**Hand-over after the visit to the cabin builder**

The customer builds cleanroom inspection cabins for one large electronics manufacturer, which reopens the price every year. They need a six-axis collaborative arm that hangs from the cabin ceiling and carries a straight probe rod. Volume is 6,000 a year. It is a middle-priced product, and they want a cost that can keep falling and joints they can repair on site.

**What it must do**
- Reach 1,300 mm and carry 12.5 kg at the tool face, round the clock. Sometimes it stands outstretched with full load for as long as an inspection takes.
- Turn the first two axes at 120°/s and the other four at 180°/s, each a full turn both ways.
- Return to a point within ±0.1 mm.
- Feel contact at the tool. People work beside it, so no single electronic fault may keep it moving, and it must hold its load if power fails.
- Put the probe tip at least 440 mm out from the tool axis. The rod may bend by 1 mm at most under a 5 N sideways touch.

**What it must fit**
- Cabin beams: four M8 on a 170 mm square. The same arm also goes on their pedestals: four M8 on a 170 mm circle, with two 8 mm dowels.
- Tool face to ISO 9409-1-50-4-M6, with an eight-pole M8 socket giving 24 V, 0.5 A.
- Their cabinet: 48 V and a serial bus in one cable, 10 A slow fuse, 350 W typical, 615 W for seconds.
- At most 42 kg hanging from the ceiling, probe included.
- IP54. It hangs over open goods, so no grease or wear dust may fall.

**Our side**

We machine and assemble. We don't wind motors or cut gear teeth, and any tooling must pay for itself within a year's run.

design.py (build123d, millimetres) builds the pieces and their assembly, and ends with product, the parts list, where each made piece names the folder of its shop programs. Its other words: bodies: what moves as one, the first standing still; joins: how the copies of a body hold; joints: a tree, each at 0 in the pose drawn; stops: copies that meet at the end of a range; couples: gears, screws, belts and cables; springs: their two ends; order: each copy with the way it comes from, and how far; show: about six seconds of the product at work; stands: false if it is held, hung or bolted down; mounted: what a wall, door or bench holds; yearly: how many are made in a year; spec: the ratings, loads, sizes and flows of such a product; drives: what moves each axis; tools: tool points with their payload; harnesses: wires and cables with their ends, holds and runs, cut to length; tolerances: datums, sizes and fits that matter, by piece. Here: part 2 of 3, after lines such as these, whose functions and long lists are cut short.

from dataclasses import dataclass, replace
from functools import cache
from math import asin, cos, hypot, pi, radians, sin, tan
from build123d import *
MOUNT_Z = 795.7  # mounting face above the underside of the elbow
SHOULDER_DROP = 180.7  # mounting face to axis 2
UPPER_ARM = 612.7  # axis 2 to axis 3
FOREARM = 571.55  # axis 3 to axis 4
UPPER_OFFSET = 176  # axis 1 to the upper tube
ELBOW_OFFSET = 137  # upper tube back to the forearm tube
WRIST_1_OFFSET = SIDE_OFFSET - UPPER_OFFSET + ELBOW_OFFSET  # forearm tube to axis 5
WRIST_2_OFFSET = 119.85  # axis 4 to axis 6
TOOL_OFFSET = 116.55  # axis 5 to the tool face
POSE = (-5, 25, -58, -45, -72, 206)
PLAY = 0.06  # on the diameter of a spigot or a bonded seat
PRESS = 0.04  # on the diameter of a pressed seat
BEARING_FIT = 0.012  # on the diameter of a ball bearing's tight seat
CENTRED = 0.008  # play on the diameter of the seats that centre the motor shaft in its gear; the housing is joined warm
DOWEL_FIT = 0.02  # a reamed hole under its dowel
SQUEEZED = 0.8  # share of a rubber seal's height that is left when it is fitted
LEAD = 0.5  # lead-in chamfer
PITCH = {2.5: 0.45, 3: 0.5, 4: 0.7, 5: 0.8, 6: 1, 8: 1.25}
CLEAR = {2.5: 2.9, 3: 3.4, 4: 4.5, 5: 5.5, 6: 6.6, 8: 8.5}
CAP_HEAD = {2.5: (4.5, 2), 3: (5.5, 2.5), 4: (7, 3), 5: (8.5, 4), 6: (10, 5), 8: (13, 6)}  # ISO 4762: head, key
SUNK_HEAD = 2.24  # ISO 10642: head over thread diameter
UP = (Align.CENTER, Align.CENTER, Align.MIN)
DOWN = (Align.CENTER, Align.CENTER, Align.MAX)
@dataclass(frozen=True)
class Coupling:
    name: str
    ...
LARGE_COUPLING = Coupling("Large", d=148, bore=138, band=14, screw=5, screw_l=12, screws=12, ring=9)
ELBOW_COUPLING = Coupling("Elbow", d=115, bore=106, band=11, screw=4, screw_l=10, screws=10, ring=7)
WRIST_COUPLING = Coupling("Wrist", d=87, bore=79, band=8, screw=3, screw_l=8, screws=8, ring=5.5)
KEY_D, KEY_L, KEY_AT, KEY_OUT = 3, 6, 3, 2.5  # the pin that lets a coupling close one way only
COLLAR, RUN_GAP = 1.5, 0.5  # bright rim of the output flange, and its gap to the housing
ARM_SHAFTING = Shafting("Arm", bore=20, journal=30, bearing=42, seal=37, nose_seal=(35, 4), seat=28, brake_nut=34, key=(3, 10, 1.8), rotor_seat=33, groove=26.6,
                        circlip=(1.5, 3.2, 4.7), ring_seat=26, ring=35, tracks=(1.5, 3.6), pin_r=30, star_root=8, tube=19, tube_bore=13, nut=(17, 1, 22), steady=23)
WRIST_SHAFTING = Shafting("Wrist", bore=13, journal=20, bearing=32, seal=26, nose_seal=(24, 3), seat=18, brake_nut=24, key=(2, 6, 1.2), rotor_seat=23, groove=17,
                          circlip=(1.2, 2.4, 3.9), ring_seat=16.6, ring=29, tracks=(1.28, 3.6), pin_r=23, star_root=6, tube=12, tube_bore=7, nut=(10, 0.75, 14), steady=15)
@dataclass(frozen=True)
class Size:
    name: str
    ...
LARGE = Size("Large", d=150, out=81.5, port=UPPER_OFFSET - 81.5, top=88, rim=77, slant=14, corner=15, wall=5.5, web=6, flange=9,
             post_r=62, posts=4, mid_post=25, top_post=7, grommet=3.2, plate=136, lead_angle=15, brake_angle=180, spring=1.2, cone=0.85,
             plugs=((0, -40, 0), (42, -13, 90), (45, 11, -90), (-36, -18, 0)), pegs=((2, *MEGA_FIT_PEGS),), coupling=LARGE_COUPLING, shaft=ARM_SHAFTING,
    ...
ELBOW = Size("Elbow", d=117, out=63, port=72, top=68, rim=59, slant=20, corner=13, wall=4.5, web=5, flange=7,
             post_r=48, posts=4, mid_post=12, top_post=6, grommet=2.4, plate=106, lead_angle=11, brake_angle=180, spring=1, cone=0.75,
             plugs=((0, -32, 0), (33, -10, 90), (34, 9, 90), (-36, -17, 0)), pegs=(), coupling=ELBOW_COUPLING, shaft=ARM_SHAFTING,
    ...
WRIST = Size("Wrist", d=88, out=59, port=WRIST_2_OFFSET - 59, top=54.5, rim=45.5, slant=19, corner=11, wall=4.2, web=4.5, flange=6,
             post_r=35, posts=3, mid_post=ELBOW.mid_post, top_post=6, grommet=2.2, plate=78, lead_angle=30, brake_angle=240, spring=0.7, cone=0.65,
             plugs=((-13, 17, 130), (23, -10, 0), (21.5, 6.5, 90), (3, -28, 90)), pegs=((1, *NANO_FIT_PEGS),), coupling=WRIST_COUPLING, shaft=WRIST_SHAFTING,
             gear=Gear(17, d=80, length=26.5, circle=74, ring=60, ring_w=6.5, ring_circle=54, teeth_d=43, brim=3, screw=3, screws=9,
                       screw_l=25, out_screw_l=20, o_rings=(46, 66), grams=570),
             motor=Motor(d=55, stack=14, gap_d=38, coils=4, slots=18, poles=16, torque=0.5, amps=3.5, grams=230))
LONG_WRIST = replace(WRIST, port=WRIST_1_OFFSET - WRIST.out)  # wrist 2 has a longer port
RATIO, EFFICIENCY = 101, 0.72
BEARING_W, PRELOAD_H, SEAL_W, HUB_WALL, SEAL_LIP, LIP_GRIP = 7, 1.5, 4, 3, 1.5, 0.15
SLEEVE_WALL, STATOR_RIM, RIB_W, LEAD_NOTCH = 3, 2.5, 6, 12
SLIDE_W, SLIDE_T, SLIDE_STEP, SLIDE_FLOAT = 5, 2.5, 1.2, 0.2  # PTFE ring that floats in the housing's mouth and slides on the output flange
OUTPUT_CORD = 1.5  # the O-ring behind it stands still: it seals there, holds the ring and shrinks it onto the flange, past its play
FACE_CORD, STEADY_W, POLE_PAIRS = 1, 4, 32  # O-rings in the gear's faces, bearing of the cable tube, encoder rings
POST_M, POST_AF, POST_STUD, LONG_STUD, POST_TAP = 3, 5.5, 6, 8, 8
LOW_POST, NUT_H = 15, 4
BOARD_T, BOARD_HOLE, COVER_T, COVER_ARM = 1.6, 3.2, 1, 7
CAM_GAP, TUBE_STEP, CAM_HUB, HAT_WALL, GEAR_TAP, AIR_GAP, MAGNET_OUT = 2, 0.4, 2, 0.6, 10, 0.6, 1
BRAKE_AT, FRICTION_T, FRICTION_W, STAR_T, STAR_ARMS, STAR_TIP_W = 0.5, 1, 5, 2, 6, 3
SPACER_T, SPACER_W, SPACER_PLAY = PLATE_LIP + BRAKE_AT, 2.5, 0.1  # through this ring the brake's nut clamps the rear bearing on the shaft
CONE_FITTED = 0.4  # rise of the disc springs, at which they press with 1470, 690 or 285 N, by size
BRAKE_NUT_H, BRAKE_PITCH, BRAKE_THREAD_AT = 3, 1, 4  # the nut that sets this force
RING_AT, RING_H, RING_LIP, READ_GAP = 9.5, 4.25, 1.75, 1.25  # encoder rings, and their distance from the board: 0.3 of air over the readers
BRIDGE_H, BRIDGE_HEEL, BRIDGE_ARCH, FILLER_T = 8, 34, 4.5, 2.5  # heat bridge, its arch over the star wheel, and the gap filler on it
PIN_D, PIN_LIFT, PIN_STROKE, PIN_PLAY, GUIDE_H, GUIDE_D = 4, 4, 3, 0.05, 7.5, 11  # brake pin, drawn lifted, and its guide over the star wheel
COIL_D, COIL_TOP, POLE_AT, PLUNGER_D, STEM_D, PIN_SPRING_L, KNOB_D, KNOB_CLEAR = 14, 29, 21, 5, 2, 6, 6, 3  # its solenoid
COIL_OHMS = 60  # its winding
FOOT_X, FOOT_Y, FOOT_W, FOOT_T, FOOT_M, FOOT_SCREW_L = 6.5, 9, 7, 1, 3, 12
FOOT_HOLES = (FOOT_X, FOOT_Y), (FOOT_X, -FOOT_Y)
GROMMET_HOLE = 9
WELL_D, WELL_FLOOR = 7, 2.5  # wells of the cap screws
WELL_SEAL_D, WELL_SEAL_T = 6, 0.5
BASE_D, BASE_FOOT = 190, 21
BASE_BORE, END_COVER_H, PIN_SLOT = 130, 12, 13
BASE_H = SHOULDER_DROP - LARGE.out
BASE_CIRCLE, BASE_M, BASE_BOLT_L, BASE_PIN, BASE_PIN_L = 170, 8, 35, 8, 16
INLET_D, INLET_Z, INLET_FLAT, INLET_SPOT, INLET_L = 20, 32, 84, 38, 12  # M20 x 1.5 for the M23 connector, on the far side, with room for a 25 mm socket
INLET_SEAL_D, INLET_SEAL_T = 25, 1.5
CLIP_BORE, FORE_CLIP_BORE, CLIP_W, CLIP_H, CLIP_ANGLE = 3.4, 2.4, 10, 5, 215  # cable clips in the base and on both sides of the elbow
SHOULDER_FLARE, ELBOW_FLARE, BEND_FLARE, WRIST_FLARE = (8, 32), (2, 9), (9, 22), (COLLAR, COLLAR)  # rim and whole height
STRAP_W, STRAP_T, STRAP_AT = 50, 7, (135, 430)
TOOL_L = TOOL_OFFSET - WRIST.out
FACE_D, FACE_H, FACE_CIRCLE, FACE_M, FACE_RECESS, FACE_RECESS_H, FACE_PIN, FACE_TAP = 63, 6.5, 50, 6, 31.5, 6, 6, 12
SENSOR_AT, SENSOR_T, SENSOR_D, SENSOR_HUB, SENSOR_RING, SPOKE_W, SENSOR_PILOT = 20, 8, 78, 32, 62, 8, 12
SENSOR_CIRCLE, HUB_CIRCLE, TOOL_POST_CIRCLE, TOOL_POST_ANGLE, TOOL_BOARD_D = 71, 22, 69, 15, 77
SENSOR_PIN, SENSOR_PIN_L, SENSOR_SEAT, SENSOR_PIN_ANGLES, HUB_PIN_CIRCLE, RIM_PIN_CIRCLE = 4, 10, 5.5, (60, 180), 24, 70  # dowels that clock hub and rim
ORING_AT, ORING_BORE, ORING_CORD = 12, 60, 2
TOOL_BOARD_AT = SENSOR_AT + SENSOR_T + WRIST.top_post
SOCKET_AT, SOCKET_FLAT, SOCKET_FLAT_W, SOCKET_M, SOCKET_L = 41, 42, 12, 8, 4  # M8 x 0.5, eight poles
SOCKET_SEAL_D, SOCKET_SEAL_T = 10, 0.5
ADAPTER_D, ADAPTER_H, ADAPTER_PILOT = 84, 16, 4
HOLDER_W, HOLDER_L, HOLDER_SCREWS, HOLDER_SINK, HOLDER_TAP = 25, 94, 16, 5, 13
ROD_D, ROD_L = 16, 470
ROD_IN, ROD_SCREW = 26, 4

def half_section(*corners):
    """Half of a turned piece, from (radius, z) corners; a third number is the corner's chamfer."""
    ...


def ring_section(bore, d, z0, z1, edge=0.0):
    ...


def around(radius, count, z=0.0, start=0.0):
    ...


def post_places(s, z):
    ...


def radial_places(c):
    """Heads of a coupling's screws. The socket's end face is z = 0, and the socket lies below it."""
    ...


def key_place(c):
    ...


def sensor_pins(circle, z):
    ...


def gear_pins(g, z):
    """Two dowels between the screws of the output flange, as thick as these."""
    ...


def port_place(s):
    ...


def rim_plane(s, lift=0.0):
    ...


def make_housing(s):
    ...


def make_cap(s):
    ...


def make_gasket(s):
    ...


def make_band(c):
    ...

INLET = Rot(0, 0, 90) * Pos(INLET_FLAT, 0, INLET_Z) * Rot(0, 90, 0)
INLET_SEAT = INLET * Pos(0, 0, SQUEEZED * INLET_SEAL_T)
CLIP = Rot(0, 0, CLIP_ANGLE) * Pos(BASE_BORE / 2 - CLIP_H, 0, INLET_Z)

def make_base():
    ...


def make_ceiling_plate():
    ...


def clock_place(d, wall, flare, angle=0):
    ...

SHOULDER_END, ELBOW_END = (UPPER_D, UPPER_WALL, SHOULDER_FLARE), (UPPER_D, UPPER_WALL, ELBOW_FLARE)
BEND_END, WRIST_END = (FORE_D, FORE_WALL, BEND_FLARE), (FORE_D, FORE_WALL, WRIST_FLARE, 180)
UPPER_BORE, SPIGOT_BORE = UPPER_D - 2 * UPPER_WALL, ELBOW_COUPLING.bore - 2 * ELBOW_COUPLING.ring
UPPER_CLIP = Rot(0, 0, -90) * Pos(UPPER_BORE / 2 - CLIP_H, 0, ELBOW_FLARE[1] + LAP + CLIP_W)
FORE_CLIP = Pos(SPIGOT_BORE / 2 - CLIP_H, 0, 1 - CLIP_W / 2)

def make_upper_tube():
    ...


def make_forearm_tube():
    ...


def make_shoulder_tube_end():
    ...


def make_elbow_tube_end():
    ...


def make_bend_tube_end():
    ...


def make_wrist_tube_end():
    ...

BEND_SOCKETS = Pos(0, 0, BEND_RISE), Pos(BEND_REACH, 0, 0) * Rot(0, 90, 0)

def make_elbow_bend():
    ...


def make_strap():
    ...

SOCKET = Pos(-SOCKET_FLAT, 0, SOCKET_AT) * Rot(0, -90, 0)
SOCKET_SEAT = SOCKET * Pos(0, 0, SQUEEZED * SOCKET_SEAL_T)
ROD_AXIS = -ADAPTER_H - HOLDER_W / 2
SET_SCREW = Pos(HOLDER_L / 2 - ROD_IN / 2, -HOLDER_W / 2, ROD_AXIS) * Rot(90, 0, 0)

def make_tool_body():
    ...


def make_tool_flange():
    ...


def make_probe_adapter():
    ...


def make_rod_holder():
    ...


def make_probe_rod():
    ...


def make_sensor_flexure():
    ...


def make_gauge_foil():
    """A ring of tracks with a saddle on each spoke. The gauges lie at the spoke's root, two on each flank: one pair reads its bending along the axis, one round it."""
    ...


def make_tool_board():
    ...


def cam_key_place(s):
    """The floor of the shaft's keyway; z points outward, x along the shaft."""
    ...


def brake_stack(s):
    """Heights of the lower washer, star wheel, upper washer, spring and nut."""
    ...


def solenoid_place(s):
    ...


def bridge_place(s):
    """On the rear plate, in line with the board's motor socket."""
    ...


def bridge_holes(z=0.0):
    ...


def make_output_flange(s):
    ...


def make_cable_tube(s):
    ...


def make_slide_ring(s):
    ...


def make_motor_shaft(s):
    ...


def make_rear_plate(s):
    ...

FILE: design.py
@cache
def make_heat_bridge(b):
    (low, high), half, top = b.lands, b.land_w / 2, LOW_POST - FILLER_T
    with BuildPart() as bridge:
        with BuildSketch(Plane.XZ) as section:
            Polygon((low - half, BRIDGE_ARCH), (BRIDGE_HEEL, BRIDGE_ARCH), (BRIDGE_HEEL, 0), (b.toe, 0), (b.toe, BRIDGE_H), (low - half, BRIDGE_H), align=None)
            with Locations((low, top), (high, top)):
                Rectangle(b.land_w, top - BRIDGE_H, align=(Align.CENTER, Align.MAX))  # the motor socket's pins stand between the lands
            fillet(section.vertices(), LEAD)
        extrude(amount=b.length / 2, both=True)
        with Locations(*bridge_holes()):
            Hole(CLEAR[FOOT_M] / 2)
    return bridge.part


def guide_outline():
    """The foot, outside the star wheel's sweep, and the nose that reaches over the wheel."""
    with BuildSketch() as outline:
        with Locations((FOOT_X, 0)):
            SlotCenterToCenter(2 * FOOT_Y, FOOT_W, rotation=90)
        Circle(GUIDE_D / 2)
        Rectangle(FOOT_X, GUIDE_D, align=(Align.MIN, Align.CENTER))
    return outline.sketch


@cache
def make_pin_guide():
    with BuildPart() as guide:
        extrude(guide_outline(), GUIDE_H)
        with Locations((FOOT_X - FOOT_W / 2, 0)):
            Box(2 * GUIDE_D, 2 * GUIDE_D, PIN_LIFT, align=(Align.MAX, Align.CENTER, Align.MIN), mode=Mode.SUBTRACT)
        Hole((PIN_D + PIN_PLAY) / 2)
        with Locations(*FOOT_HOLES):
            Hole(CLEAR[FOOT_M] / 2)
    return guide.part


@cache
def make_star_wheel(sh):
    """Its tapered arms bend evenly under the blow of the brake pin."""
    hub, tip = sh.seat / 2 + FRICTION_W, sh.pin_r + PIN_D / 2
    heel = sh.star_root + (sh.star_root - STAR_TIP_W) * hub / (tip - hub)
    with BuildPart() as star:
        with BuildSketch() as outline:
            Circle(hub)
            with PolarLocations(0, STAR_ARMS, 180 / STAR_ARMS):
                Polygon((0, -heel / 2), (tip, -STAR_TIP_W / 2), (tip, STAR_TIP_W / 2), (0, heel / 2), align=None)
            fillet([v for v in outline.vertices() if hypot(v.X, v.Y) < hub + 1 and abs(v.Y) > 1], sh.star_root)
            fillet([v for v in outline.vertices() if hypot(v.X, v.Y) > tip], 1)
            Circle(sh.seat / 2 + 0.1, mode=Mode.SUBTRACT)
        extrude(amount=STAR_T)
    return star.part


@cache
def make_friction_washer(sh):
    with BuildPart() as washer:
        Cylinder(sh.seat / 2 + FRICTION_W, FRICTION_T, align=UP)
        with BuildSketch():
            Circle(sh.seat / 2 + 0.05)
            Rectangle(sh.flats + 0.15, 2 * sh.seat, mode=Mode.INTERSECT)
        extrude(amount=FRICTION_T, mode=Mode.SUBTRACT)
    return washer.part


def make_bearing_spacer(sh):
    return make_ring(sh.journal + SPACER_PLAY, sh.journal + 2 * SPACER_W, SPACER_T)


@cache
def make_cover_plate(s):
    with BuildPart() as cover:
        with BuildSketch() as outline:
            Circle(s.shaft.ring / 2)
            with PolarLocations(s.post_r / 2, s.posts, 180 / s.posts):
                SlotCenterToCenter(s.post_r, COVER_ARM)
            fillet([v for v in outline.vertices() if hypot(v.X, v.Y) < s.shaft.ring / 2 + 1 and abs(v.Y) > 1], 4)
            Circle(GROMMET_HOLE / 2, mode=Mode.SUBTRACT)
            with Locations(*post_places(s, 0)):
                Circle(CLEAR[POST_M] / 2, mode=Mode.SUBTRACT)
        extrude(amount=COVER_T)
    return cover.part


@cache
def make_drive_board(s):
    with BuildPart() as board:
        with BuildSketch():
            Circle(s.plate / 2)
            Circle(s.shaft.bore / 2, mode=Mode.SUBTRACT)
            for angle, start, wide in [(s.brake_angle, s.shaft.pin_r, COIL_D + 2)] + [(s.lead_angle, s.plate / 2 - 2, LEAD_NOTCH - 2)] * (s == WRIST):
                with PolarLocations(start + s.plate / 4, 1, angle):
                    SlotCenterToCenter(s.plate / 2, wide, mode=Mode.SUBTRACT)  # notches for the solenoid and a wrist's motor leads
            with Locations(*post_places(s, 0)):
                Circle(BOARD_HOLE / 2, mode=Mode.SUBTRACT)
            for k, d, out, pitch in s.pegs:
                with Locations((s.plugs[k][0] + out, s.plugs[k][1])), GridLocations(0, pitch, 1, 2):
                    Circle(d / 2, mode=Mode.SUBTRACT)
        extrude(amount=BOARD_T)
    return board.part


# ================================================================ bought units
def race(g):
    """Radius and height of the crossed rollers, and the face that the gear screws bear on; z = 0 is the circular spline's face."""
    return (g.ring + g.screw + 1) / 2, (g.ring_w + g.length - g.brim) / 2, g.ring_w + 0.5


def face_groove(bore, z):
    return ring_section(bore, bore + 2.8 * FACE_CORD, z - SQUEEZED * FACE_CORD, z + SQUEEZED * FACE_CORD)


@cache
def make_circular_spline(g):
    with BuildPart() as ring:
        revolve(ring_section(g.teeth_d + 0.2, g.ring, 0, g.ring_w, LEAD), Axis.Z)
        revolve(face_groove(g.o_rings[0], 0), Axis.Z, mode=Mode.SUBTRACT)
        with Locations(*gear_pins(g, 0)):
            Hole((g.screw - BEARING_FIT) / 2, g.screw)
        with PolarLocations(g.ring_circle / 2, g.screws):
            Hole(CLEAR[g.screw] / 2)
    return ring.part


@cache
def make_roller_inner_ring(g):
    (r, z, _), roller, top = race(g), g.screw / 2, g.length - g.brim - 1
    with BuildPart() as ring:
        revolve(half_section((g.teeth_d / 2 + 2, g.ring_w), (r, g.ring_w), (r, z - roller), (r + roller, z), (r, z + roller), (r, top), (g.teeth_d / 2 + 2, top)), Axis.Z)
        with Locations(*around(g.ring_circle / 2, g.screws, g.ring_w)):
            Cylinder(g.screw / 2, GEAR_TAP, align=UP, mode=Mode.SUBTRACT)
    return ring.part


@cache
def make_roller_outer_ring(g):
    (r, z, low), roller, top = race(g), g.screw / 2, g.length - g.brim
    r += 0.06
    with BuildPart() as ring:
        revolve(half_section((r, low), ((g.d - CENTRED) / 2, low, LEAD), ((g.d - CENTRED) / 2, top), (r, top), (r, z + roller), (r + roller, z), (r, z - roller)), Axis.Z)
        with PolarLocations(g.circle / 2, g.screws):
            Hole(CLEAR[g.screw] / 2)
    return ring.part


@cache
def make_flexspline(g):
    r, low, brim = g.teeth_d / 2, g.length - g.brim, race(g)[0]
    with BuildPart() as hat:
        revolve(half_section((r - HAT_WALL, 1), (r, 1), (r, low), ((g.d - CENTRED) / 2, low), ((g.d - CENTRED) / 2, g.length, LEAD), (brim, g.length),
                             (brim, low + HAT_WALL), (r - HAT_WALL, low + HAT_WALL)), Axis.Z)
        revolve(face_groove(g.o_rings[1], g.length), Axis.Z, mode=Mode.SUBTRACT)
        with PolarLocations(g.circle / 2, g.screws):
            Hole(CLEAR[g.screw] / 2)
    return hat.part


@cache
def make_wave_generator(s):
    g, r = s.gear, s.gear.teeth_d / 2 - HAT_WALL - 0.1
    with BuildPart() as cam:
        with BuildSketch():
            Ellipse(r, r - 2 * g.teeth_d / RATIO)  # the cam with its thin ball bearing
        extrude(amount=g.ring_w - 1)
        Cylinder(s.shaft.seat / 2 + 5, g.ring_w + CAM_HUB, align=UP)
        Hole(s.shaft.seat / 2)
        chamfer(cam.edges().group_by(Axis.Z)[-1], 0.3)
        wide, _, sunk = s.shaft.key
        Box(s.shaft.seat / 2 - sunk + wide + 0.2, wide + DOWEL_FIT, g.ring_w + CAM_HUB, align=(Align.MIN, Align.CENTER, Align.MIN), mode=Mode.SUBTRACT)
    return cam.part


@cache
def make_cam_key(sh):
    with BuildPart() as key:
        with BuildSketch():
            SlotOverall(sh.key[1], sh.key[0])
        extrude(amount=sh.key[0])
    return key.part


@cache
def make_stator(m):
    with BuildPart() as stack:
        revolve(ring_section(m.gap_d, m.d - PLAY, 0, m.stack), Axis.Z)
        with PolarLocations(m.gap_d / 2, m.slots):
            Box(2.4, 1.2, m.stack, align=UP, mode=Mode.SUBTRACT)  # slot mouths
    return stack.part


@cache
def make_windings(m):
    with BuildPart() as windings:
        for z in (-m.coils, m.stack):
            revolve(ring_section(m.gap_d + 3, m.d - 2 * STATOR_RIM - 0.6, z, z + m.coils, 1), Axis.Z)
        with Locations((0, 0, -m.coils), (0, 0, m.stack + m.coils)):
            with PolarLocations(m.d / 2, m.slots):
                Box(m.d - m.gap_d, 1, m.coils, mode=Mode.SUBTRACT)  # between the coils
    return windings.part


@cache
def make_rotor(s):
    m = s.motor
    with BuildPart() as rotor:
        revolve(ring_section(s.shaft.rotor_seat, m.gap_d - 2 * AIR_GAP, -MAGNET_OUT, m.stack + MAGNET_OUT, LEAD), Axis.Z)
        with PolarLocations(m.gap_d / 2, m.poles):
            Box(6, 0.6, 3 * m.stack, mode=Mode.SUBTRACT)  # between the magnets
    return rotor.part


@cache
def make_ring(bore, d, height):
    """Springs and washers."""
    with BuildPart() as ring:
        revolve(ring_section(bore, d, 0, height), Axis.Z)
    return ring.part


@cache
def make_motor_ring(sh):
    """An encoder ring whose inner track lies on a lip over the shaft's end."""
    seat, lip = sh.ring_seat / 2, RING_H - RING_LIP + 0.2
    with BuildPart() as ring:
        revolve(half_section((seat, 0, 0.2), (sh.ring / 2, 0, 0.2), (sh.ring / 2, RING_H, 0.2), (sh.bore / 2, RING_H), (sh.bore / 2, lip), (seat, lip)), Axis.Z)
    return ring.part


@cache
def make_output_ring(sh):
    """An encoder ring whose hub reaches through the board to the cable tube's bearing."""
    bore, hub, low = (sh.nut[0] + BEARING_FIT) / 2, sh.tube / 2 - 0.2, -BOARD_T - 2 * READ_GAP - RING_LIP - RUN_GAP
    with BuildPart() as ring:
        revolve(half_section((bore, low), (hub, low), (hub, 0), (sh.ring / 2, 0), (sh.ring / 2, RING_H, 0.2), (bore, RING_H)), Axis.Z)
    return ring.part


@cache
def make_bearing_ring(bore, d, width, outer):
    pitch, ball = (bore + d) / 2, (d - bore) / 7.5
    with BuildPart() as ring:
        revolve(ring_section(*((pitch + ball, d) if outer else (bore, pitch - 1.4 * ball)), 0, width, width / 25), Axis.Z)
        with Locations((0, 0, width / 2)):
            Torus(pitch / 2, ball + 0.03 * outer, mode=Mode.SUBTRACT if outer else Mode.ADD)
    return ring.part


@cache
def make_brake_spring(s):
    r0, r1, high = s.shaft.seat / 2 + 0.2, s.shaft.seat / 2 + FRICTION_W - 0.3, s.spring + CONE_FITTED
    with BuildPart() as spring:
        revolve(half_section((r0, CONE_FITTED), (r1 - 0.4, 0), (r1, 0), (r1, s.spring), (r0 + 0.4, high), (r0, high)), Axis.Z)
    return spring.part


@cache
def make_shaft_seal(bore, d, width):
    lip, r = bore / 2 - LIP_GRIP, d / 2 + PRESS
    with BuildPart() as seal:
        revolve(half_section((lip, 0.5), (lip + 1, 0.5), (lip + 1.2, width - 1), (r - 1, width - 1), (r - 1, 0), (r, 0, 0.3), (r, width), (lip + 0.4, width), (lip, 1.5)), Axis.Z)
    return seal.part


@cache
def make_circlip(sh):
    thick, back, lug = sh.circlip
    with BuildPart() as clip:
        with BuildSketch():
            with Locations((-back / 4, 0)):
                Circle(sh.groove / 2 + 0.75 * back)
            with Locations((sh.groove / 2 + lug / 2 - 0.5, 0)), GridLocations(0, lug + 1.4, 1, 2):
                Circle(lug / 2)
                Circle(1, mode=Mode.SUBTRACT)
            Circle(sh.groove / 2, mode=Mode.SUBTRACT)
            Rectangle(sh.groove, 2, align=(Align.MIN, Align.CENTER), mode=Mode.SUBTRACT)
        extrude(amount=thick)
    return clip.part


@cache
def make_thin_nut(d, flats, height):
    with BuildPart() as nut:
        with BuildSketch():
            RegularPolygon(flats / 2, 6, major_radius=False)
            Circle(d / 2, mode=Mode.SUBTRACT)
        extrude(amount=height)
    return nut.part


def make_tube_nut(sh):
    return make_thin_nut(sh.nut[0], sh.nut[2], NUT_H)


def make_brake_nut(sh):
    return make_thin_nut(sh.seat, sh.brake_nut, BRAKE_NUT_H)


@cache
def make_gap_filler(b):
    with BuildPart() as filler:
        Box(b.land_w, b.length, FILLER_T, align=DOWN)
        fillet(filler.edges().filter_by(Axis.Z), 1)
    return filler.part


@cache
def make_end_cover():
    r = BASE_BORE / 2 + 0.15
    with BuildPart() as cover:
        revolve(half_section((0, 0), (r, 0), (r, END_COVER_H, 1), (r - 2, END_COVER_H), (r - 2, 2), (0, 2)), Axis.Z)
    return cover.part


@cache
def make_solenoid():
    with BuildPart() as body:
        extrude(Pos(0, 0, GUIDE_H) * guide_outline(), FOOT_T)  # flange
        revolve(half_section((0, GUIDE_H), (COIL_D / 2, GUIDE_H), (COIL_D / 2, COIL_TOP, LEAD), (0, COIL_TOP)), Axis.Z)
        for d, depth in ((PLUNGER_D + 0.2, POLE_AT), (PIN_D, POLE_AT + PIN_SPRING_L), (STEM_D + 0.2, COIL_TOP)):
            Hole(d / 2, depth)
        with Locations(*FOOT_HOLES):
            Hole(CLEAR[FOOT_M] / 2)
    return body.part


@cache
def make_brake_pin():
    plunger, collar, stem = GUIDE_H + PIN_STROKE + 0.5, COIL_TOP + PIN_STROKE, STEM_D / 2
    knob = collar + 1 + KNOB_CLEAR  # to lift the pin by hand
    with BuildPart() as pin:
        revolve(half_section((0, PIN_LIFT), (PIN_D / 2, PIN_LIFT, 0.3), (PIN_D / 2, plunger), (PLUNGER_D / 2, plunger), (PLUNGER_D / 2, POLE_AT), (stem, POLE_AT),
                             (stem, collar), (PIN_D / 2, collar), (PIN_D / 2, collar + 1), (stem, collar + 1), (stem, knob), (KNOB_D / 2, knob),
                             (KNOB_D / 2, knob + 1.5, LEAD), (0, knob + 1.5)), Axis.Z)
    return pin.part


@cache
def make_grommet(bore):
    r, lip = GROMMET_HOLE / 2, GROMMET_HOLE / 2 + 1.5
    with BuildPart() as grommet:
        revolve(half_section((bore / 2, -1.5, LEAD), (lip, -1.5, 1), (lip, 0), (r, 0), (r, COVER_T), (lip, COVER_T), (lip, COVER_T + 1.5, 1),
                             (bore / 2, COVER_T + 1.5, LEAD)), Axis.Z)
    return grommet.part


@cache
def make_cable_clip(grip, bore, lengthwise=False):
    with BuildPart() as clip:
        with BuildSketch(Plane.XY if lengthwise else Plane.XZ):
            Circle(grip / 2 + 1.2)
            Rectangle(CLIP_H - 1, grip, align=(Align.MIN, Align.CENTER))
            with Locations((CLIP_H, 0)):
                Rectangle(4, 2 * CLIP_W)
            Circle(grip / 2, mode=Mode.SUBTRACT)
            Rectangle(grip + 1, grip / 3, align=(Align.MAX, Align.CENTER), mode=Mode.SUBTRACT)
        extrude(amount=CLIP_W / 2, both=True)
        with Locations((CLIP_H - bore / 2, 0)):
            Cylinder(bore / 2, 4 * CLIP_W, rotation=(0, 0, 180), mode=Mode.INTERSECT)  # the pad follows the bore
    return clip.part


@cache
def make_post(height, stud):
    with BuildPart() as post:
        with BuildSketch():
            RegularPolygon(POST_AF / 2, 6, major_radius=False)
        extrude(amount=height)
        Cylinder(POST_M / 2, stud, align=DOWN)
        with Locations((0, 0, height)):
            Hole(POST_M / 2, min(POST_STUD, height - 1.5))
    return post.part


@cache
def make_screw(kind, d, length):
    """ISO 4762 cap, ISO 10642 countersunk, ISO 7380 button and ISO 4026 set screws."""
    head, key = CAP_HEAD[d]
    sunk = SUNK_HEAD * d / 2
    corners, top, key = {"ISO4762": ([(d / 2, 0), (head / 2, 0), (head / 2, d, 0.1 * d)], d, key),
                         "ISO10642": ([(d / 2, d / 2 - sunk), (sunk, 0)], 0, 0.8 * key),
                         "ISO7380": ([(d / 2, 0), (0.95 * d, 0), (0.95 * d, 0.12 * d), (0.75 * d, 0.38 * d), (0.45 * d, 0.55 * d)], 0.55 * d, 0.8 * key),
                         "ISO4026": ([(d / 2, 0)], 0, d / 2)}[kind]
    with BuildPart() as screw:
        revolve(half_section((0, -length), (d / 2, -length, 0.1 * d), *corners, (0, top)), Axis.Z)
        with BuildSketch(Plane.XY.offset(top)):
            RegularPolygon(key / 2, 6, major_radius=False)
        extrude(amount=-0.4 * d, mode=Mode.SUBTRACT)
    return screw.part


@cache
def make_dowel(d, length):
    with BuildPart() as dowel:
        Cylinder(d / 2, length, align=UP)
        chamfer(dowel.edges().filter_by(GeomType.CIRCLE), 0.3)
    return dowel.part


@cache
def make_panel_socket(thread, inside, d, outside, pins):
    """A round connector that screws into a wall, whose face is z = 0."""
    with BuildPart() as socket:
        Cylinder(thread / 2, inside, align=DOWN)
        with BuildSketch():
            RegularPolygon(d / 2 + 1, 6, major_radius=False, rotation=30)
        extrude(amount=outside / 5)
        Cylinder(d / 2, outside, align=UP)
        with Locations((0, 0, outside / 2)):
            Cylinder(0.4 * d, outside, align=UP, mode=Mode.SUBTRACT)
            with PolarLocations(0.25 * d, pins):
                Cylinder(0.04 * d, 0.4 * outside, align=UP)
    return socket.part


@cache
def make_o_ring(bore, cord):
    with BuildPart() as ring:
        Torus((bore + cord) / 2, cord / 2)
    return ring.part


# ================================================================ where everything stands
FLIP, ALONG_X, PORT_UP = Rot(180, 0, 0), Rot(0, 90, 0), Rot(0, -90, 0)
BASE = Pos(0, 0, MOUNT_Z) * Rot(0, 180, 0)
OUT_1 = BASE * Pos(0, 0, SHOULDER_DROP)
AXIS_1 = OUT_1 * Rot(0, 0, POSE[0])
OUT_2 = AXIS_1 * Pos(UPPER_OFFSET, 0, 0) * ALONG_X
AXIS_2 = OUT_2 * Rot(0, 0, 180 + POSE[1])
AXIS_3 = AXIS_2 * Pos(UPPER_ARM, 0, 0) * Rot(0, 0, 180)
OUT_3 = AXIS_3 * Rot(0, 0, POSE[2])
BEND = OUT_3 * Pos(0, 0, -ELBOW_OFFSET)
AXIS_4 = BEND * Pos(FOREARM, 0, 0) * Rot(0, 180, 0)
OUT_4 = AXIS_4 * Rot(0, 0, POSE[3])
AXIS_5 = OUT_4 * Pos(0, 0, -WRIST_1_OFFSET) * PORT_UP
OUT_5 = AXIS_5 * Rot(0, 0, POSE[4])
AXIS_6 = OUT_5 * Pos(0, 0, -WRIST_2_OFFSET) * PORT_UP
OUT_6 = AXIS_6 * Rot(0, 0, POSE[5])
TOOL = OUT_6 * Pos(0, 0, -TOOL_OFFSET)
PROBE = TOOL * Pos(HOLDER_L / 2 - ROD_IN, 0, ROD_AXIS) * ALONG_X
LINKS = ["base", "shoulder", "upper arm", "forearm", "wrist 1 link", "wrist 2 link", "tool"]


@dataclass(eq=False)
class Seam:  # a coupling in its place
    kind: Coupling
    at: Location
    body: str


BASE_SEAM = Seam(LARGE_COUPLING, BASE * Pos(0, 0, BASE_H), "base")
SHOULDER_SEAM = Seam(LARGE_COUPLING, AXIS_1 * port_place(LARGE), "shoulder")
UPPER_ROOT = Seam(LARGE_COUPLING, AXIS_2 * port_place(LARGE), "upper arm")
UPPER_TIP = Seam(ELBOW_COUPLING, AXIS_3 * port_place(ELBOW), "upper arm")
ELBOW_SEAM = Seam(ELBOW_COUPLING, BEND * BEND_SOCKETS[0], "forearm")
FORE_ROOT = Seam(ELBOW_COUPLING, BEND * BEND_SOCKETS[1], "forearm")
FORE_TIP = Seam(WRIST_COUPLING, AXIS_4 * port_place(WRIST), "forearm")
WRIST_1_SEAM = Seam(WRIST_COUPLING, AXIS_5 * port_place(LONG_WRIST), "wrist 1 link")
WRIST_2_SEAM = Seam(WRIST_COUPLING, AXIS_6 * port_place(WRIST), "wrist 2 link")
TOOL_SEAM = Seam(WRIST_COUPLING, TOOL * Pos(0, 0, TOOL_L), "tool")
TUBE_ENDS = {"Shoulder": (UPPER_ROOT, SHOULDER_END), "Elbow": (UPPER_TIP, ELBOW_END), "Bend": (FORE_ROOT, BEND_END), "Wrist": (FORE_TIP, WRIST_END)}
TUBE_CLIPS = {"Upper tube": UPPER_TIP.at * UPPER_CLIP, "Forearm tube": FORE_ROOT.at * FORE_CLIP}
SEAMS = [BASE_SEAM, SHOULDER_SEAM, UPPER_ROOT, UPPER_TIP, ELBOW_SEAM, FORE_ROOT, FORE_TIP, WRIST_1_SEAM, WRIST_2_SEAM, TOOL_SEAM]


@dataclass(eq=False)
class Module:
    name: str
    size: Size
    at: Location
    seam: Seam  # where its output is coupled
    body: str
    housing: str
    angle: float  # from the controller's zero
    speed: float
    peak: float  # the controller's torque limit


LIMIT = 360  # degrees each way on every axis
MODULES = [Module("base", LARGE, AXIS_1, BASE_SEAM, "shoulder", "Large housing-1", POSE[0], 120, 330),
           Module("shoulder", LARGE, AXIS_2, SHOULDER_SEAM, "upper arm", "Large housing-2", POSE[1] - 90, 120, 330),
           Module("elbow", ELBOW, AXIS_3, ELBOW_SEAM, "upper arm", "Elbow housing-1", POSE[2] + 180, 180, 150),  # folded past 165 degrees, the wrist meets the shoulder
           Module("wrist 1", WRIST, AXIS_4, WRIST_1_SEAM, "forearm", "Wrist housing-1", POSE[3] - 90, 180, 54),
           Module("wrist 2", WRIST, AXIS_5, WRIST_2_SEAM, "wrist 1 link", "Long wrist housing-1", POSE[4] + 180, 180, 54),
           Module("wrist 3", WRIST, AXIS_6, TOOL_SEAM, "wrist 2 link", "Wrist housing-2", POSE[5] - 180, 180, 54)]


def fitted(kind, height, shape, pattern=lambda s: [Pos()]):
    """A copy in each module of a size or shafting (None: in all), at a named height or at heights worked out from its size."""
    return [m.at * Pos(0, 0, z) * place * shape for m in MODULES if kind in (None, m.size, m.size.shaft)
            for z in ([getattr(m.size, height)] if isinstance(height, str) else height(m.size) if height else [0]) for place in pattern(m.size)]


def on_output(s, z, shape, places=(Pos(),)):
    return [m.seam.at * Pos(0, 0, z) * place * shape for m in MODULES if m.size == s for place in places]


def in_seams(c, shape, pattern=lambda c: [Pos()]):
    return [seam.at * place * shape for seam in SEAMS if c in (None, seam.kind) for place in pattern(seam.kind)]


def posts(s):
    return post_places(s, 0)


def gear_screws(s):
    g = s.gear
    return fitted(s, "gear_face", make_screw("ISO4762", g.screw, g.screw_l), lambda s: [p * FLIP for p in around(g.circle / 2, g.screws, race(g)[2])])


def output_screws(s):
    g = s.gear
    return on_output(s, 0, make_screw("ISO4762", g.screw, g.out_screw_l), [p * FLIP for p in around(g.ring_circle / 2, g.screws)])


def gaskets(s):
    return fitted(s, None, make_gasket(s), lambda s: [rim_plane(s).location])


def bearing_rings(sh, outer):
    return fitted(sh, lambda s: [s.front_bearing, s.rear_bearing], make_bearing_ring(sh.journal, sh.bearing, BEARING_W, outer))


def steady_rings(sh, outer):
    return fitted(sh, "steady", make_bearing_ring(sh.nut[0], sh.steady, STEADY_W, outer))


def gear_dowels(s):
    return on_output(s, s.flange, make_dowel(s.gear.screw, 2 * s.gear.screw), gear_pins(s.gear, -s.gear.screw))


def spline_o_rings(s):
    return on_output(s, s.flange + (SQUEEZED - 0.5) * FACE_CORD, make_o_ring(s.gear.o_rings[0], FACE_CORD))


def brim_o_rings(s):
    return fitted(s, lambda s: [s.gear_seat - (SQUEEZED - 0.5) * FACE_CORD], make_o_ring(s.gear.o_rings[1], FACE_CORD))


def board_posts(*sizes):
    return [post for s in sizes for post in fitted(s, lambda s: [s.board + BOARD_T], make_post(s.mid_post, POST_STUD), posts)]


def heat_bridges(s):
    return fitted(s, None, make_heat_bridge(s.bridge), lambda s: [bridge_place(s)])


def gap_fillers(s):
    return fitted(s, None, make_gap_filler(s.bridge), lambda s: [bridge_place(s) * Pos(x, 0, LOW_POST) for x in s.bridge.lands])


def bridge_screws(s):
    return [bridge_place(s) * p for p in bridge_holes(BRIDGE_H)]


def on_solenoid(shape, *spots):
    return fitted(None, None, shape, lambda s: [solenoid_place(s) * Pos(spot) for spot in spots or [(0, 0, 0)]])


if __name__ == "__main__":
    assembly = Compound(children=[
        BASE * make_ceiling_plate(),  # Ceiling plate-1
        BASE * make_base(),  # Base-1

        *[BASE * p * make_dowel(BASE_PIN, BASE_PIN_L) for p in around(BASE_CIRCLE / 2, 2, -BASE_PIN_L / 2 - 1)],  # Base dowel
        *[BASE * p * make_screw("ISO4762", BASE_M, BASE_BOLT_L) for p in around(BASE_CIRCLE / 2, 4, BASE_FOOT, 45)],  # Base bolt
        BASE * INLET * make_ring(INLET_D, INLET_SEAL_D, INLET_SEAL_T),  # Inlet seal-1
        BASE * INLET_SEAT * make_panel_socket(INLET_D, INLET_L, 23, 22, 6),  # Base connector-1
        BASE * CLIP * make_cable_clip(CLIP_BORE, BASE_BORE),  # Cable clip-1
        BASE * Pos(0, 0, 1) * make_end_cover(),  # Base end cover-1
        *fitted(LARGE, None, make_housing(LARGE)),  # Large housing
        AXIS_3 * make_housing(ELBOW),  # Elbow housing-1
        *[place * make_housing(WRIST) for place in (AXIS_4, AXIS_6)],  # Wrist housing
        AXIS_5 * make_housing(LONG_WRIST),  # Long wrist housing-1
        *fitted(LARGE, None, make_cap(LARGE)),  # Large cap
        *gaskets(LARGE),  # Large gasket
        *fitted(LARGE, "end", make_slide_ring(LARGE)),  # Large slide ring
        *on_output(LARGE, 0, make_output_flange(LARGE)),  # Large output flange
        *fitted(LARGE, lambda s: [s.end + SLIDE_W / 2], make_o_ring(LARGE.gear.d, OUTPUT_CORD)),  # Large output seal
        *gear_dowels(LARGE),  # Large gear dowel
        *spline_o_rings(LARGE),  # Large spline O-ring
        *brim_o_rings(LARGE),  # Large brim O-ring
        *on_output(LARGE, LARGE.out, make_cable_tube(LARGE)),  # Large cable tube
        *output_screws(LARGE),  # Large output screw
        *on_output(LARGE, LARGE.flange, make_circular_spline(LARGE.gear)),  # Large circular spline
        *on_output(LARGE, LARGE.flange, make_roller_inner_ring(LARGE.gear)),  # Large roller inner ring
        *fitted(LARGE, "gear_face", make_roller_outer_ring(LARGE.gear)),  # Large roller outer ring
        *fitted(LARGE, "gear_face", make_flexspline(LARGE.gear)),  # Large flexspline
        *fitted(LARGE, "cam", make_wave_generator(LARGE)),  # Large wave generator
        *gear_screws(LARGE),  # Large gear screw
        *fitted(LARGE, "stator", make_stator(LARGE.motor)),  # Large stator
        *fitted(LARGE, "stator", make_windings(LARGE.motor)),  # Large windings
        *fitted(LARGE, "stator", make_rotor(LARGE)),  # Large rotor
        *fitted(LARGE, None, make_motor_shaft(LARGE)),  # Large motor shaft
        *fitted(LARGE, None, make_rear_plate(LARGE)),  # Large rear plate
        *fitted(LARGE, lambda s: brake_stack(s)[3:4], make_brake_spring(LARGE)),  # Large brake spring
        *fitted(LARGE, "board", make_drive_board(LARGE)),  # Large drive board
        *heat_bridges(LARGE),  # Large heat bridge
        *gap_fillers(LARGE),  # Large gap filler
        *board_posts(LARGE),  # Large board standoff
        *fitted(LARGE, "cover", make_cover_plate(LARGE)),  # Large cover plate
        *fitted(LARGE, lambda s: [s.cover + COVER_T], make_post(LARGE.top_post, POST_STUD), posts),  # Large cap standoff
        *in_seams(LARGE_COUPLING, make_screw("ISO10642", LARGE_COUPLING.screw, LARGE_COUPLING.screw_l), radial_places),  # Large coupling screw
        *in_seams(LARGE_COUPLING, make_band(LARGE_COUPLING)),  # Large band
        *fitted(ELBOW, None, make_cap(ELBOW)),  # Elbow cap
        *gaskets(ELBOW),  # Elbow gasket
        *fitted(ELBOW, "end", make_slide_ring(ELBOW)),  # Elbow slide ring
        *on_output(ELBOW, 0, make_output_flange(ELBOW)),  # Elbow output flange
        *fitted(ELBOW, lambda s: [s.end + SLIDE_W / 2], make_o_ring(ELBOW.gear.d, OUTPUT_CORD)),  # Elbow output seal
        *gear_dowels(ELBOW),  # Elbow gear dowel
        *spline_o_rings(ELBOW),  # Elbow spline O-ring
        *brim_o_rings(ELBOW),  # Elbow brim O-ring
        *on_output(ELBOW, ELBOW.out, make_cable_tube(ELBOW)),  # Elbow cable tube
        *output_screws(ELBOW),  # Elbow output screw
        *on_output(ELBOW, ELBOW.flange, make_circular_spline(ELBOW.gear)),  # Elbow circular spline
        *on_output(ELBOW, ELBOW.flange, make_roller_inner_ring(ELBOW.gear)),  # Elbow roller inner ring
        *fitted(ELBOW, "gear_face", make_roller_outer_ring(ELBOW.gear)),  # Elbow roller outer ring
        *fitted(ELBOW, "gear_face", make_flexspline(ELBOW.gear)),  # Elbow flexspline
        *fitted(ELBOW, "cam", make_wave_generator(ELBOW)),  # Elbow wave generator
        *gear_screws(ELBOW),  # Elbow gear screw
        *fitted(ELBOW, "stator", make_stator(ELBOW.motor)),  # Elbow stator
        *fitted(ELBOW, "stator", make_windings(ELBOW.motor)),  # Elbow windings
        *fitted(ELBOW, "stator", make_rotor(ELBOW)),  # Elbow rotor
        *fitted(ELBOW, None, make_motor_shaft(ELBOW)),  # Elbow motor shaft
        *fitted(ELBOW, None, make_rear_plate(ELBOW)),  # Elbow rear plate
        *fitted(ELBOW, lambda s: brake_stack(s)[3:4], make_brake_spring(ELBOW)),  # Elbow brake spring
        *fitted(ELBOW, "board", make_drive_board(ELBOW)),  # Elbow drive board
        *heat_bridges(ELBOW),  # Elbow heat bridge
        *gap_fillers(ELBOW),  # Elbow gap filler
        *fitted(ELBOW, "cover", make_grommet(ELBOW.grommet)),  # Elbow grommet
        *fitted(ELBOW, "cover", make_cover_plate(ELBOW)),  # Elbow cover plate
        *fitted(ELBOW, lambda s: [s.cover + COVER_T], make_post(ELBOW.top_post, POST_STUD), posts),  # Elbow cap standoff
        *in_seams(ELBOW_COUPLING, make_screw("ISO10642", ELBOW_COUPLING.screw, ELBOW_COUPLING.screw_l), radial_places),  # Elbow coupling screw
        *in_seams(ELBOW_COUPLING, make_band(ELBOW_COUPLING)),  # Elbow band
        *fitted(WRIST, None, make_cap(WRIST)),  # Wrist cap
        *gaskets(WRIST),  # Wrist gasket
        *fitted(WRIST, "end", make_slide_ring(WRIST)),  # Wrist slide ring
        *on_output(WRIST, 0, make_output_flange(WRIST)),  # Wrist output flange
        *fitted(WRIST, lambda s: [s.end + SLIDE_W / 2], make_o_ring(WRIST.gear.d, OUTPUT_CORD)),  # Wrist output seal
        *gear_dowels(WRIST),  # Wrist gear dowel
        *spline_o_rings(WRIST),  # Wrist spline O-ring
        *brim_o_rings(WRIST),  # Wrist brim O-ring
        *on_output(WRIST, WRIST.out, make_cable_tube(WRIST)),  # Wrist cable tube
        *output_screws(WRIST),  # Wrist output screw
        *on_output(WRIST, WRIST.flange, make_circular_spline(WRIST.gear)),  # Wrist circular spline
        *on_output(WRIST, WRIST.flange, make_roller_inner_ring(WRIST.gear)),  # Wrist roller inner ring
        *fitted(WRIST, "gear_face", make_roller_outer_ring(WRIST.gear)),  # Wrist roller outer ring
        *fitted(WRIST, "gear_face", make_flexspline(WRIST.gear)),  # Wrist flexspline
        *fitted(WRIST, "cam", make_wave_generator(WRIST)),  # Wrist wave generator
        *gear_screws(WRIST),  # Wrist gear screw
        *fitted(WRIST, "stator", make_stator(WRIST.motor)),  # Wrist stator
        *fitted(WRIST, "stator", make_windings(WRIST.motor)),  # Wrist windings
        *fitted(WRIST, "stator", make_rotor(WRIST)),  # Wrist rotor
        *fitted(WRIST, None, make_motor_shaft(WRIST)),  # Wrist motor shaft
        *fitted(WRIST, None, make_rear_plate(WRIST)),  # Wrist rear plate
        *fitted(WRIST, lambda s: brake_stack(s)[3:4], make_brake_spring(WRIST)),  # Wrist brake spring
        *fitted(WRIST, "board", make_drive_board(WRIST)),  # Wrist drive board
        *fitted(WRIST, "cover", make_cover_plate(WRIST)),  # Wrist cover plate
        *fitted(WRIST, lambda s: [s.cover + COVER_T], make_post(WRIST.top_post, POST_STUD), posts),  # Wrist cap standoff
        *in_seams(WRIST_COUPLING, make_screw("ISO10642", WRIST_COUPLING.screw, WRIST_COUPLING.screw_l), radial_places),  # Wrist coupling screw
        *in_seams(WRIST_COUPLING, make_band(WRIST_COUPLING)),  # Wrist band
        *fitted(ARM_SHAFTING, "seal_seat", make_shaft_seal(ARM_SHAFTING.journal, ARM_SHAFTING.seal, SEAL_W)),  # Arm shaft seal
        *fitted(ARM_SHAFTING, "gear_face", make_shaft_seal(ARM_SHAFTING.seat, *ARM_SHAFTING.nose_seal), lambda s: [FLIP]),  # Arm nose seal
        *fitted(ARM_SHAFTING, None, make_cam_key(ARM_SHAFTING), lambda s: [cam_key_place(s)]),  # Arm cam key
        *fitted(ARM_SHAFTING, "spring_seat", make_ring(ARM_SHAFTING.bearing - 5, ARM_SHAFTING.bearing - 0.4, PRELOAD_H)),  # Arm preload spring
        *bearing_rings(ARM_SHAFTING, False),  # Arm bearing inner ring
        *bearing_rings(ARM_SHAFTING, True),  # Arm bearing outer ring
        *fitted(ARM_SHAFTING, "spacer", make_bearing_spacer(ARM_SHAFTING)),  # Arm bearing spacer
        *fitted(ARM_SHAFTING, lambda s: brake_stack(s)[0:3:2], make_friction_washer(ARM_SHAFTING)),  # Arm friction washer
        *fitted(ARM_SHAFTING, lambda s: brake_stack(s)[1:2], make_star_wheel(ARM_SHAFTING)),  # Arm star wheel
        *fitted(ARM_SHAFTING, lambda s: brake_stack(s)[4:], make_brake_nut(ARM_SHAFTING)),  # Arm brake nut
        *fitted(ARM_SHAFTING, lambda s: [s.cam - s.shaft.circlip[0]], make_circlip(ARM_SHAFTING)),  # Arm circlip
        *steady_rings(ARM_SHAFTING, False),  # Arm tube bearing inner ring
        *steady_rings(ARM_SHAFTING, True),  # Arm tube bearing outer ring
        *fitted(ARM_SHAFTING, "motor_ring", make_motor_ring(ARM_SHAFTING)),  # Arm motor encoder ring
        *fitted(ARM_SHAFTING, "output_ring", make_output_ring(ARM_SHAFTING)),  # Arm output encoder ring
        *fitted(ARM_SHAFTING, "nut", make_tube_nut(ARM_SHAFTING)),  # Arm tube nut
        *fitted(LARGE, "cover", make_grommet(LARGE.grommet)),  # Arm grommet
        *fitted(ARM_SHAFTING, None, make_screw("ISO4762", FOOT_M, FOOT_SCREW_L), bridge_screws),  # Heat bridge screw
        *fitted(WRIST_SHAFTING, "seal_seat", make_shaft_seal(WRIST_SHAFTING.journal, WRIST_SHAFTING.seal, SEAL_W)),  # Wrist shaft seal
        *fitted(WRIST_SHAFTING, "gear_face", make_shaft_seal(WRIST_SHAFTING.seat, *WRIST_SHAFTING.nose_seal), lambda s: [FLIP]),  # Wrist nose seal
        *fitted(WRIST_SHAFTING, None, make_cam_key(WRIST_SHAFTING), lambda s: [cam_key_place(s)]),  # Wrist cam key
        *fitted(WRIST_SHAFTING, "spring_seat", make_ring(WRIST_SHAFTING.bearing - 5, WRIST_SHAFTING.bearing - 0.4, PRELOAD_H)),  # Wrist preload spring
        *bearing_rings(WRIST_SHAFTING, False),  # Wrist bearing inner ring
        *bearing_rings(WRIST_SHAFTING, True),  # Wrist bearing outer ring
        *fitted(WRIST_SHAFTING, "spacer", make_bearing_spacer(WRIST_SHAFTING)),  # Wrist bearing spacer
        *fitted(WRIST_SHAFTING, lambda s: brake_stack(s)[0:3:2], make_friction_washer(WRIST_SHAFTING)),  # Wrist friction washer
        *fitted(WRIST_SHAFTING, lambda s: brake_stack(s)[1:2], make_star_wheel(WRIST_SHAFTING)),  # Wrist star wheel
        *fitted(WRIST_SHAFTING, lambda s: brake_stack(s)[4:], make_brake_nut(WRIST_SHAFTING)),  # Wrist brake nut
        *fitted(WRIST_SHAFTING, lambda s: [s.cam - s.shaft.circlip[0]], make_circlip(WRIST_SHAFTING)),  # Wrist circlip
        *steady_rings(WRIST_SHAFTING, False),  # Wrist tube bearing inner ring
        *steady_rings(WRIST_SHAFTING, True),  # Wrist tube bearing outer ring
        *fitted(WRIST_SHAFTING, "motor_ring", make_motor_ring(WRIST_SHAFTING)),  # Wrist motor encoder ring
        *fitted(WRIST_SHAFTING, "output_ring", make_output_ring(WRIST_SHAFTING)),  # Wrist output encoder ring
        *fitted(WRIST_SHAFTING, "nut", make_tube_nut(WRIST_SHAFTING)),  # Wrist tube nut
        *fitted(WRIST, "cover", make_grommet(WRIST.grommet)),  # Wrist grommet
        *on_solenoid(make_pin_guide()),  # Brake pin guide
        *on_solenoid(make_solenoid()),  # Brake solenoid
        *on_solenoid(make_brake_pin()),  # Brake pin
        *on_solenoid(make_ring(2.7, 3.6, PIN_SPRING_L), (0, 0, POLE_AT)),  # Brake pin spring
        *on_solenoid(make_screw("ISO4762", FOOT_M, FOOT_SCREW_L), *((x, y, GUIDE_H + FOOT_T) for x, y in FOOT_HOLES)),  # Solenoid screw
        *fitted(None, "deck", make_post(LOW_POST, LONG_STUD), posts),  # Plate standoff
        *board_posts(ELBOW, WRIST),  # Board standoff
        *fitted(None, lambda s: [s.cap_seat + WELL_FLOOR], make_ring(POST_M, WELL_SEAL_D, WELL_SEAL_T), posts),  # Cap screw seal
        *fitted(None, lambda s: [s.cap_seat + WELL_FLOOR + SQUEEZED * WELL_SEAL_T], make_screw("ISO7380", POST_M, 6), posts),  # Cap screw
        *in_seams(None, make_dowel(KEY_D, KEY_L), lambda c: [key_place(c) * FLIP]),  # Key pin
        *[seam.at * clock_place(*end) * FLIP * make_dowel(KEY_D, KEY_L) for seam, end in TUBE_ENDS.values()],  # Tube pin
        UPPER_ROOT.at * make_shoulder_tube_end(),  # Shoulder tube end-1
        UPPER_ROOT.at * Pos(0, 0, SHOULDER_FLARE[1]) * make_upper_tube(),  # Upper tube-1
        UPPER_TIP.at * make_elbow_tube_end(),  # Elbow tube end-1
        TUBE_CLIPS["Upper tube"] * make_cable_clip(CLIP_BORE, UPPER_BORE, True),  # Upper tube clip-1
        BEND * make_elbow_bend(),  # Elbow bend-1
        FORE_ROOT.at * make_bend_tube_end(),  # Bend tube end-1
        FORE_ROOT.at * Pos(0, 0, BEND_FLARE[1]) * make_forearm_tube(),  # Forearm tube-1
        FORE_TIP.at * make_wrist_tube_end(),  # Wrist tube end-1
        TUBE_CLIPS["Forearm tube"] * make_cable_clip(FORE_CLIP_BORE, SPIGOT_BORE, True),  # Forearm tube clip-1
        *[BEND * Pos(x, 0, 0) * ALONG_X * make_strap() for x in STRAP_AT],  # Forearm strap
        TOOL * make_tool_body(),  # Tool body-1
        TOOL * make_tool_flange(),  # Tool flange-1
        TOOL * Pos(0, 0, ORING_AT) * make_o_ring(ORING_BORE, ORING_CORD),  # Tool O-ring-1
        TOOL * Pos(0, 0, SENSOR_AT) * make_sensor_flexure(),  # Sensor flexure-1
        TOOL * Pos(0, 0, SENSOR_AT) * make_gauge_foil(),  # Strain gauge foil-1
        *[TOOL * p * make_dowel(SENSOR_PIN, SENSOR_PIN_L) for d in (HUB_PIN_CIRCLE, RIM_PIN_CIRCLE) for p in sensor_pins(d, SENSOR_AT - SENSOR_PIN_L / 2)],  # Sensor dowel
        *[TOOL * p * make_screw("ISO4762", 4, 14) for p in around(HUB_CIRCLE / 2, 6, SENSOR_AT + SENSOR_T, 30)],  # Sensor hub screw
        *[TOOL * p * make_screw("ISO4762", 3, 14) for p in around(SENSOR_CIRCLE / 2, 6, SENSOR_AT + SENSOR_T, 30)],  # Sensor ring screw
        *[TOOL * p * make_post(WRIST.top_post, POST_STUD) for p in around(TOOL_POST_CIRCLE / 2, 3, SENSOR_AT + SENSOR_T, TOOL_POST_ANGLE)],  # Tool standoff
        TOOL * Pos(0, 0, TOOL_BOARD_AT) * make_tool_board(),  # Tool board-1
        *[TOOL * p * make_screw("ISO4762", POST_M, 5) for p in around(TOOL_POST_CIRCLE / 2, 3, TOOL_BOARD_AT + BOARD_T, TOOL_POST_ANGLE)],  # Tool board screw
        TOOL * SOCKET * make_ring(SOCKET_M, SOCKET_SEAL_D, SOCKET_SEAL_T),  # Socket seal-1
        TOOL * SOCKET_SEAT * make_panel_socket(SOCKET_M, SOCKET_L, 8, 9, 8),  # Tool socket-1
        TOOL * make_probe_adapter(),  # Probe adapter-1
        TOOL * Pos(-FACE_CIRCLE / 2, 0, -FACE_PIN) * make_dowel(FACE_PIN, 10),  # Adapter dowel-1
        *[TOOL * p * FLIP * make_screw("ISO4762", FACE_M, 16) for p in around(FACE_CIRCLE / 2, 4, -ADAPTER_H / 2, 45)],  # Adapter screw
        TOOL * make_rod_holder(),  # Rod holder-1
        *[TOOL * p * make_screw("ISO4762", 5, 20) for p in around(HOLDER_SCREWS / 2, 2, -HOLDER_SINK)],  # Holder screw
        PROBE * make_probe_rod(),  # Probe rod-1
        TOOL * SET_SCREW * Pos(0, 0, ROD_SCREW - (HOLDER_W - ROD_D) / 2) * make_screw("ISO4026", ROD_SCREW, ROD_SCREW),  # Rod set screw-1
    ])


# ================================================================ the product
def point(place, x=0.0, y=0.0, z=0.0):
    return [round(v, 3) for v in (place * Pos(x, y, z)).position]


def way(place, x=0.0, y=0.0, z=0.0):
    return [round(v, 6) for v in (place * Pos(x, y, z)).position - place.position]


def numbered(piece, owner, owners, count):
    first = sum(count(o) for o in owners[:owners.index(owner)])
    return [f"{piece}-{first + k + 1}" for k in range(count(owner))]


def sized(m, piece, count=1):
    return numbered(f"{m.size.name} {piece}", m, [o for o in MODULES if o.size == m.size], lambda o: count)


def shafted(m, piece, count=1):
    return numbered(f"{m.size.shaft.name} {piece}", m, [o for o in MODULES if o.size.shaft == m.size.shaft], lambda o: count)


def common(m, piece, count=1):
    return numbered(piece, m, MODULES, lambda o: count or o.size.posts)


def board_standoffs(m):
    if m.size == LARGE:
        return sized(m, "board standoff", LARGE.posts)
    return numbered("Board standoff", m, [o for o in MODULES if o.size != LARGE], lambda o: o.size.posts)


def grommet_of(m):
    return (sized if m.size == ELBOW else shafted)(m, "grommet")[0]


def seamed(seam, piece, count=1):
    return numbered(f"{seam.kind.name} {piece}", seam, [o for o in SEAMS if o.kind == seam.kind], lambda o: count)


def several(piece, count):
    return [f"{piece}-{k + 1}" for k in range(count)]


def thread(male, d, start, end, pitch=None):
    return {"male": male, "d": d, "pitch": pitch or PITCH[d], "from": start, "to": end}


def made(name, material, finish, **more):
    return {name: {"folder": name.lower().replace(" ", "_"), "material": material, "finish": finish, **more}}


def bought(name, what, material, finish, grams, **more):
    return {name: {"bought": what, "material": material, "finish": finish, "grams": round(grams, 3), **more}}


def standoff(name, height, stud):
    return bought(name, f"hexagon standoff M3 x {height}, male-female, stud {stud}", "steel", "nickel", 0.2 * height + 0.05 * stud,
                  threads=[thread(True, POST_M, [0, 0, 0], [0, 0, -stud]), thread(False, POST_M, [0, 0, height], [0, 0, max(height - POST_STUD, 1.5)])])


def sealing_washer(name, bore, d, thick):
    return bought(name, f"rubber sealing washer {bore} x {d} x {thick}", "rubber EPDM", "black rubber", (d ** 2 - bore ** 2) * thick / 1050)


def put(copies, place=None, side=1, travel=0):
    return {"put": copies, "from": way(place, z=side), "travel": travel} if place else {"put": copies}


def coupled(seam, comes, side):
    """The steps that close a coupling. Its band is stretched open and rolled over the screw heads."""
    screws = zip(seamed(seam, "coupling screw", seam.kind.screws), radial_places(seam.kind))
    return [put([comes], seam.at, side, 25), *(put([screw], seam.at * place, 1, 20) for screw, place in screws), {"put": seamed(seam, "band"), "in_place": "opened"}]


AL, BRIGHT, GREY, BLUE = "aluminium 6061-T6", "anodised aluminium", "#626266 paint", "#7db0d8 plastic"
pieces = {
    **made("Ceiling plate", AL, BRIGHT), **made("Base", AL, BRIGHT), **made("Long wrist housing", "aluminium A380", GREY),
    **made("Elbow bend", "aluminium A356", GREY), **made("Tool body", AL, BRIGHT), **made("Tool flange", AL, BRIGHT),
    **made("Sensor flexure", "aluminium 7075-T6", "aluminium"), **made("Tool board", "FR4", "green"), **made("Brake pin guide", "sintered steel", "steel"),
    **made("Upper tube", AL, BRIGHT), **made("Forearm tube", AL, BRIGHT),
    **made("Probe adapter", AL, "#0b3a7c anodised aluminium"), **made("Rod holder", AL, BRIGHT), **made("Probe rod", AL, BRIGHT),
    **{name: {"bought": size} for name, size in {
        "Base dowel": f"ISO2338 {BASE_PIN}x{BASE_PIN_L}", "Base bolt": f"ISO4762 M{BASE_M}x{BASE_BOLT_L}", "Solenoid screw": f"ISO4762 M{FOOT_M}x{FOOT_SCREW_L}",
        "Heat bridge screw": f"ISO4762 M{FOOT_M}x{FOOT_SCREW_L}", "Tube pin": f"ISO2338 {KEY_D}x{KEY_L}", "Sensor dowel": f"ISO2338 {SENSOR_PIN}x{SENSOR_PIN_L}",
        "Key pin": f"ISO2338 {KEY_D}x{KEY_L}", "Sensor hub screw": "ISO4762 M4x14", "Sensor ring screw": "ISO4762 M3x14", "Tool board screw": "ISO4762 M3x5",
        "Adapter dowel": "ISO2338 6x10", "Holder screw": "ISO4762 M5x20", "Rod set screw": f"ISO4026 M{ROD_SCREW}x{ROD_SCREW}"}.items()},
    "Cap screw": {"bought": "ISO7380 M3x6", "finish": "stainless steel"}, "Adapter screw": {"bought": "ISO4762 M6x16", "finish": "stainless steel"},
    **bought("Base end cover", f"rubber-coated end cover VK {BASE_BORE} x {END_COVER_H}", "rubber NBR", "black rubber", 45),
    **sealing_washer("Inlet seal", INLET_D, INLET_SEAL_D, INLET_SEAL_T), **sealing_washer("Socket seal", SOCKET_M, SOCKET_SEAL_D, SOCKET_SEAL_T),
    **bought("Base connector", "M23 panel connector, 6 poles, 20 A, M20 x 1.5", "brass", "nickel", 60, threads=[thread(True, INLET_D, [0, 0, 0], [0, 0, -INLET_L], 1.5)]),
    **bought("Tool socket", "M8 panel connector, 8 poles, 1.5 A, M8 x 0.5", "brass", "nickel", 5, threads=[thread(True, SOCKET_M, [0, 0, 0], [0, 0, -SOCKET_L], 0.5)]),
    **bought("Brake solenoid", SOLENOID := f"pin brake solenoid {COIL_OHMS} ohm, 48 V pulse to lift, 2 W holding, stroke {PIN_STROKE}, with conical pole, flange, knob and 3 N return spring", "steel", "zinc steel", 20),
    **bought("Brake pin", SOLENOID, "hardened steel", "steel", 3), **bought("Brake pin spring", SOLENOID, "spring steel", "steel", 0.1, flexible=True),
    **standoff("Plate standoff", LOW_POST, LONG_STUD), **standoff("Board standoff", ELBOW.mid_post, POST_STUD),
    **standoff("Large board standoff", LARGE.mid_post, POST_STUD), **standoff("Tool standoff", WRIST.top_post, POST_STUD),
    **sealing_washer("Cap screw seal", POST_M, WELL_SEAL_D, WELL_SEAL_T),
    **bought("Forearm strap", "padded hook-and-loop cable strap, 50 wide", "fabric", "black fabric", 35),
    "Tool O-ring": {"bought": f"ORING {ORING_BORE}x{ORING_CORD}"},
    **bought("Strain gauge foil", "strain gauge foil, six half bridges of silicon gauges, with leads", "polyimide", "#c8802a plastic", 0.5)}
for end in TUBE_ENDS:
    pieces |= made(f"{end} tube end", AL, BRIGHT)
for name, bore in (("Cable clip", CLIP_BORE), ("Upper tube clip", CLIP_BORE), ("Forearm tube clip", FORE_CLIP_BORE)):
    pieces |= bought(name, f"self-adhesive cable clip, bore {bore}", "nylon", "white plastic", 0.6)
for name, s in (("Arm", LARGE), ("Elbow", ELBOW), ("Wrist", WRIST)):
    pieces |= bought(f"{name} grommet", f"rubber grommet {s.grommet} x {GROMMET_HOLE} x {COVER_T}", "rubber", "black rubber", 0.4)
for s in (LARGE, ELBOW):
    pieces |= made(f"{s.name} heat bridge", "aluminium 6063-T6", "aluminium")
    pieces |= bought(f"{s.name} gap filler", "thermal gap filler, two-part silicone, insulating, 4 W/mK", "silicone", "#d9a0a8 rubber", s.bridge.land_w * s.bridge.length * FILLER_T / 320)
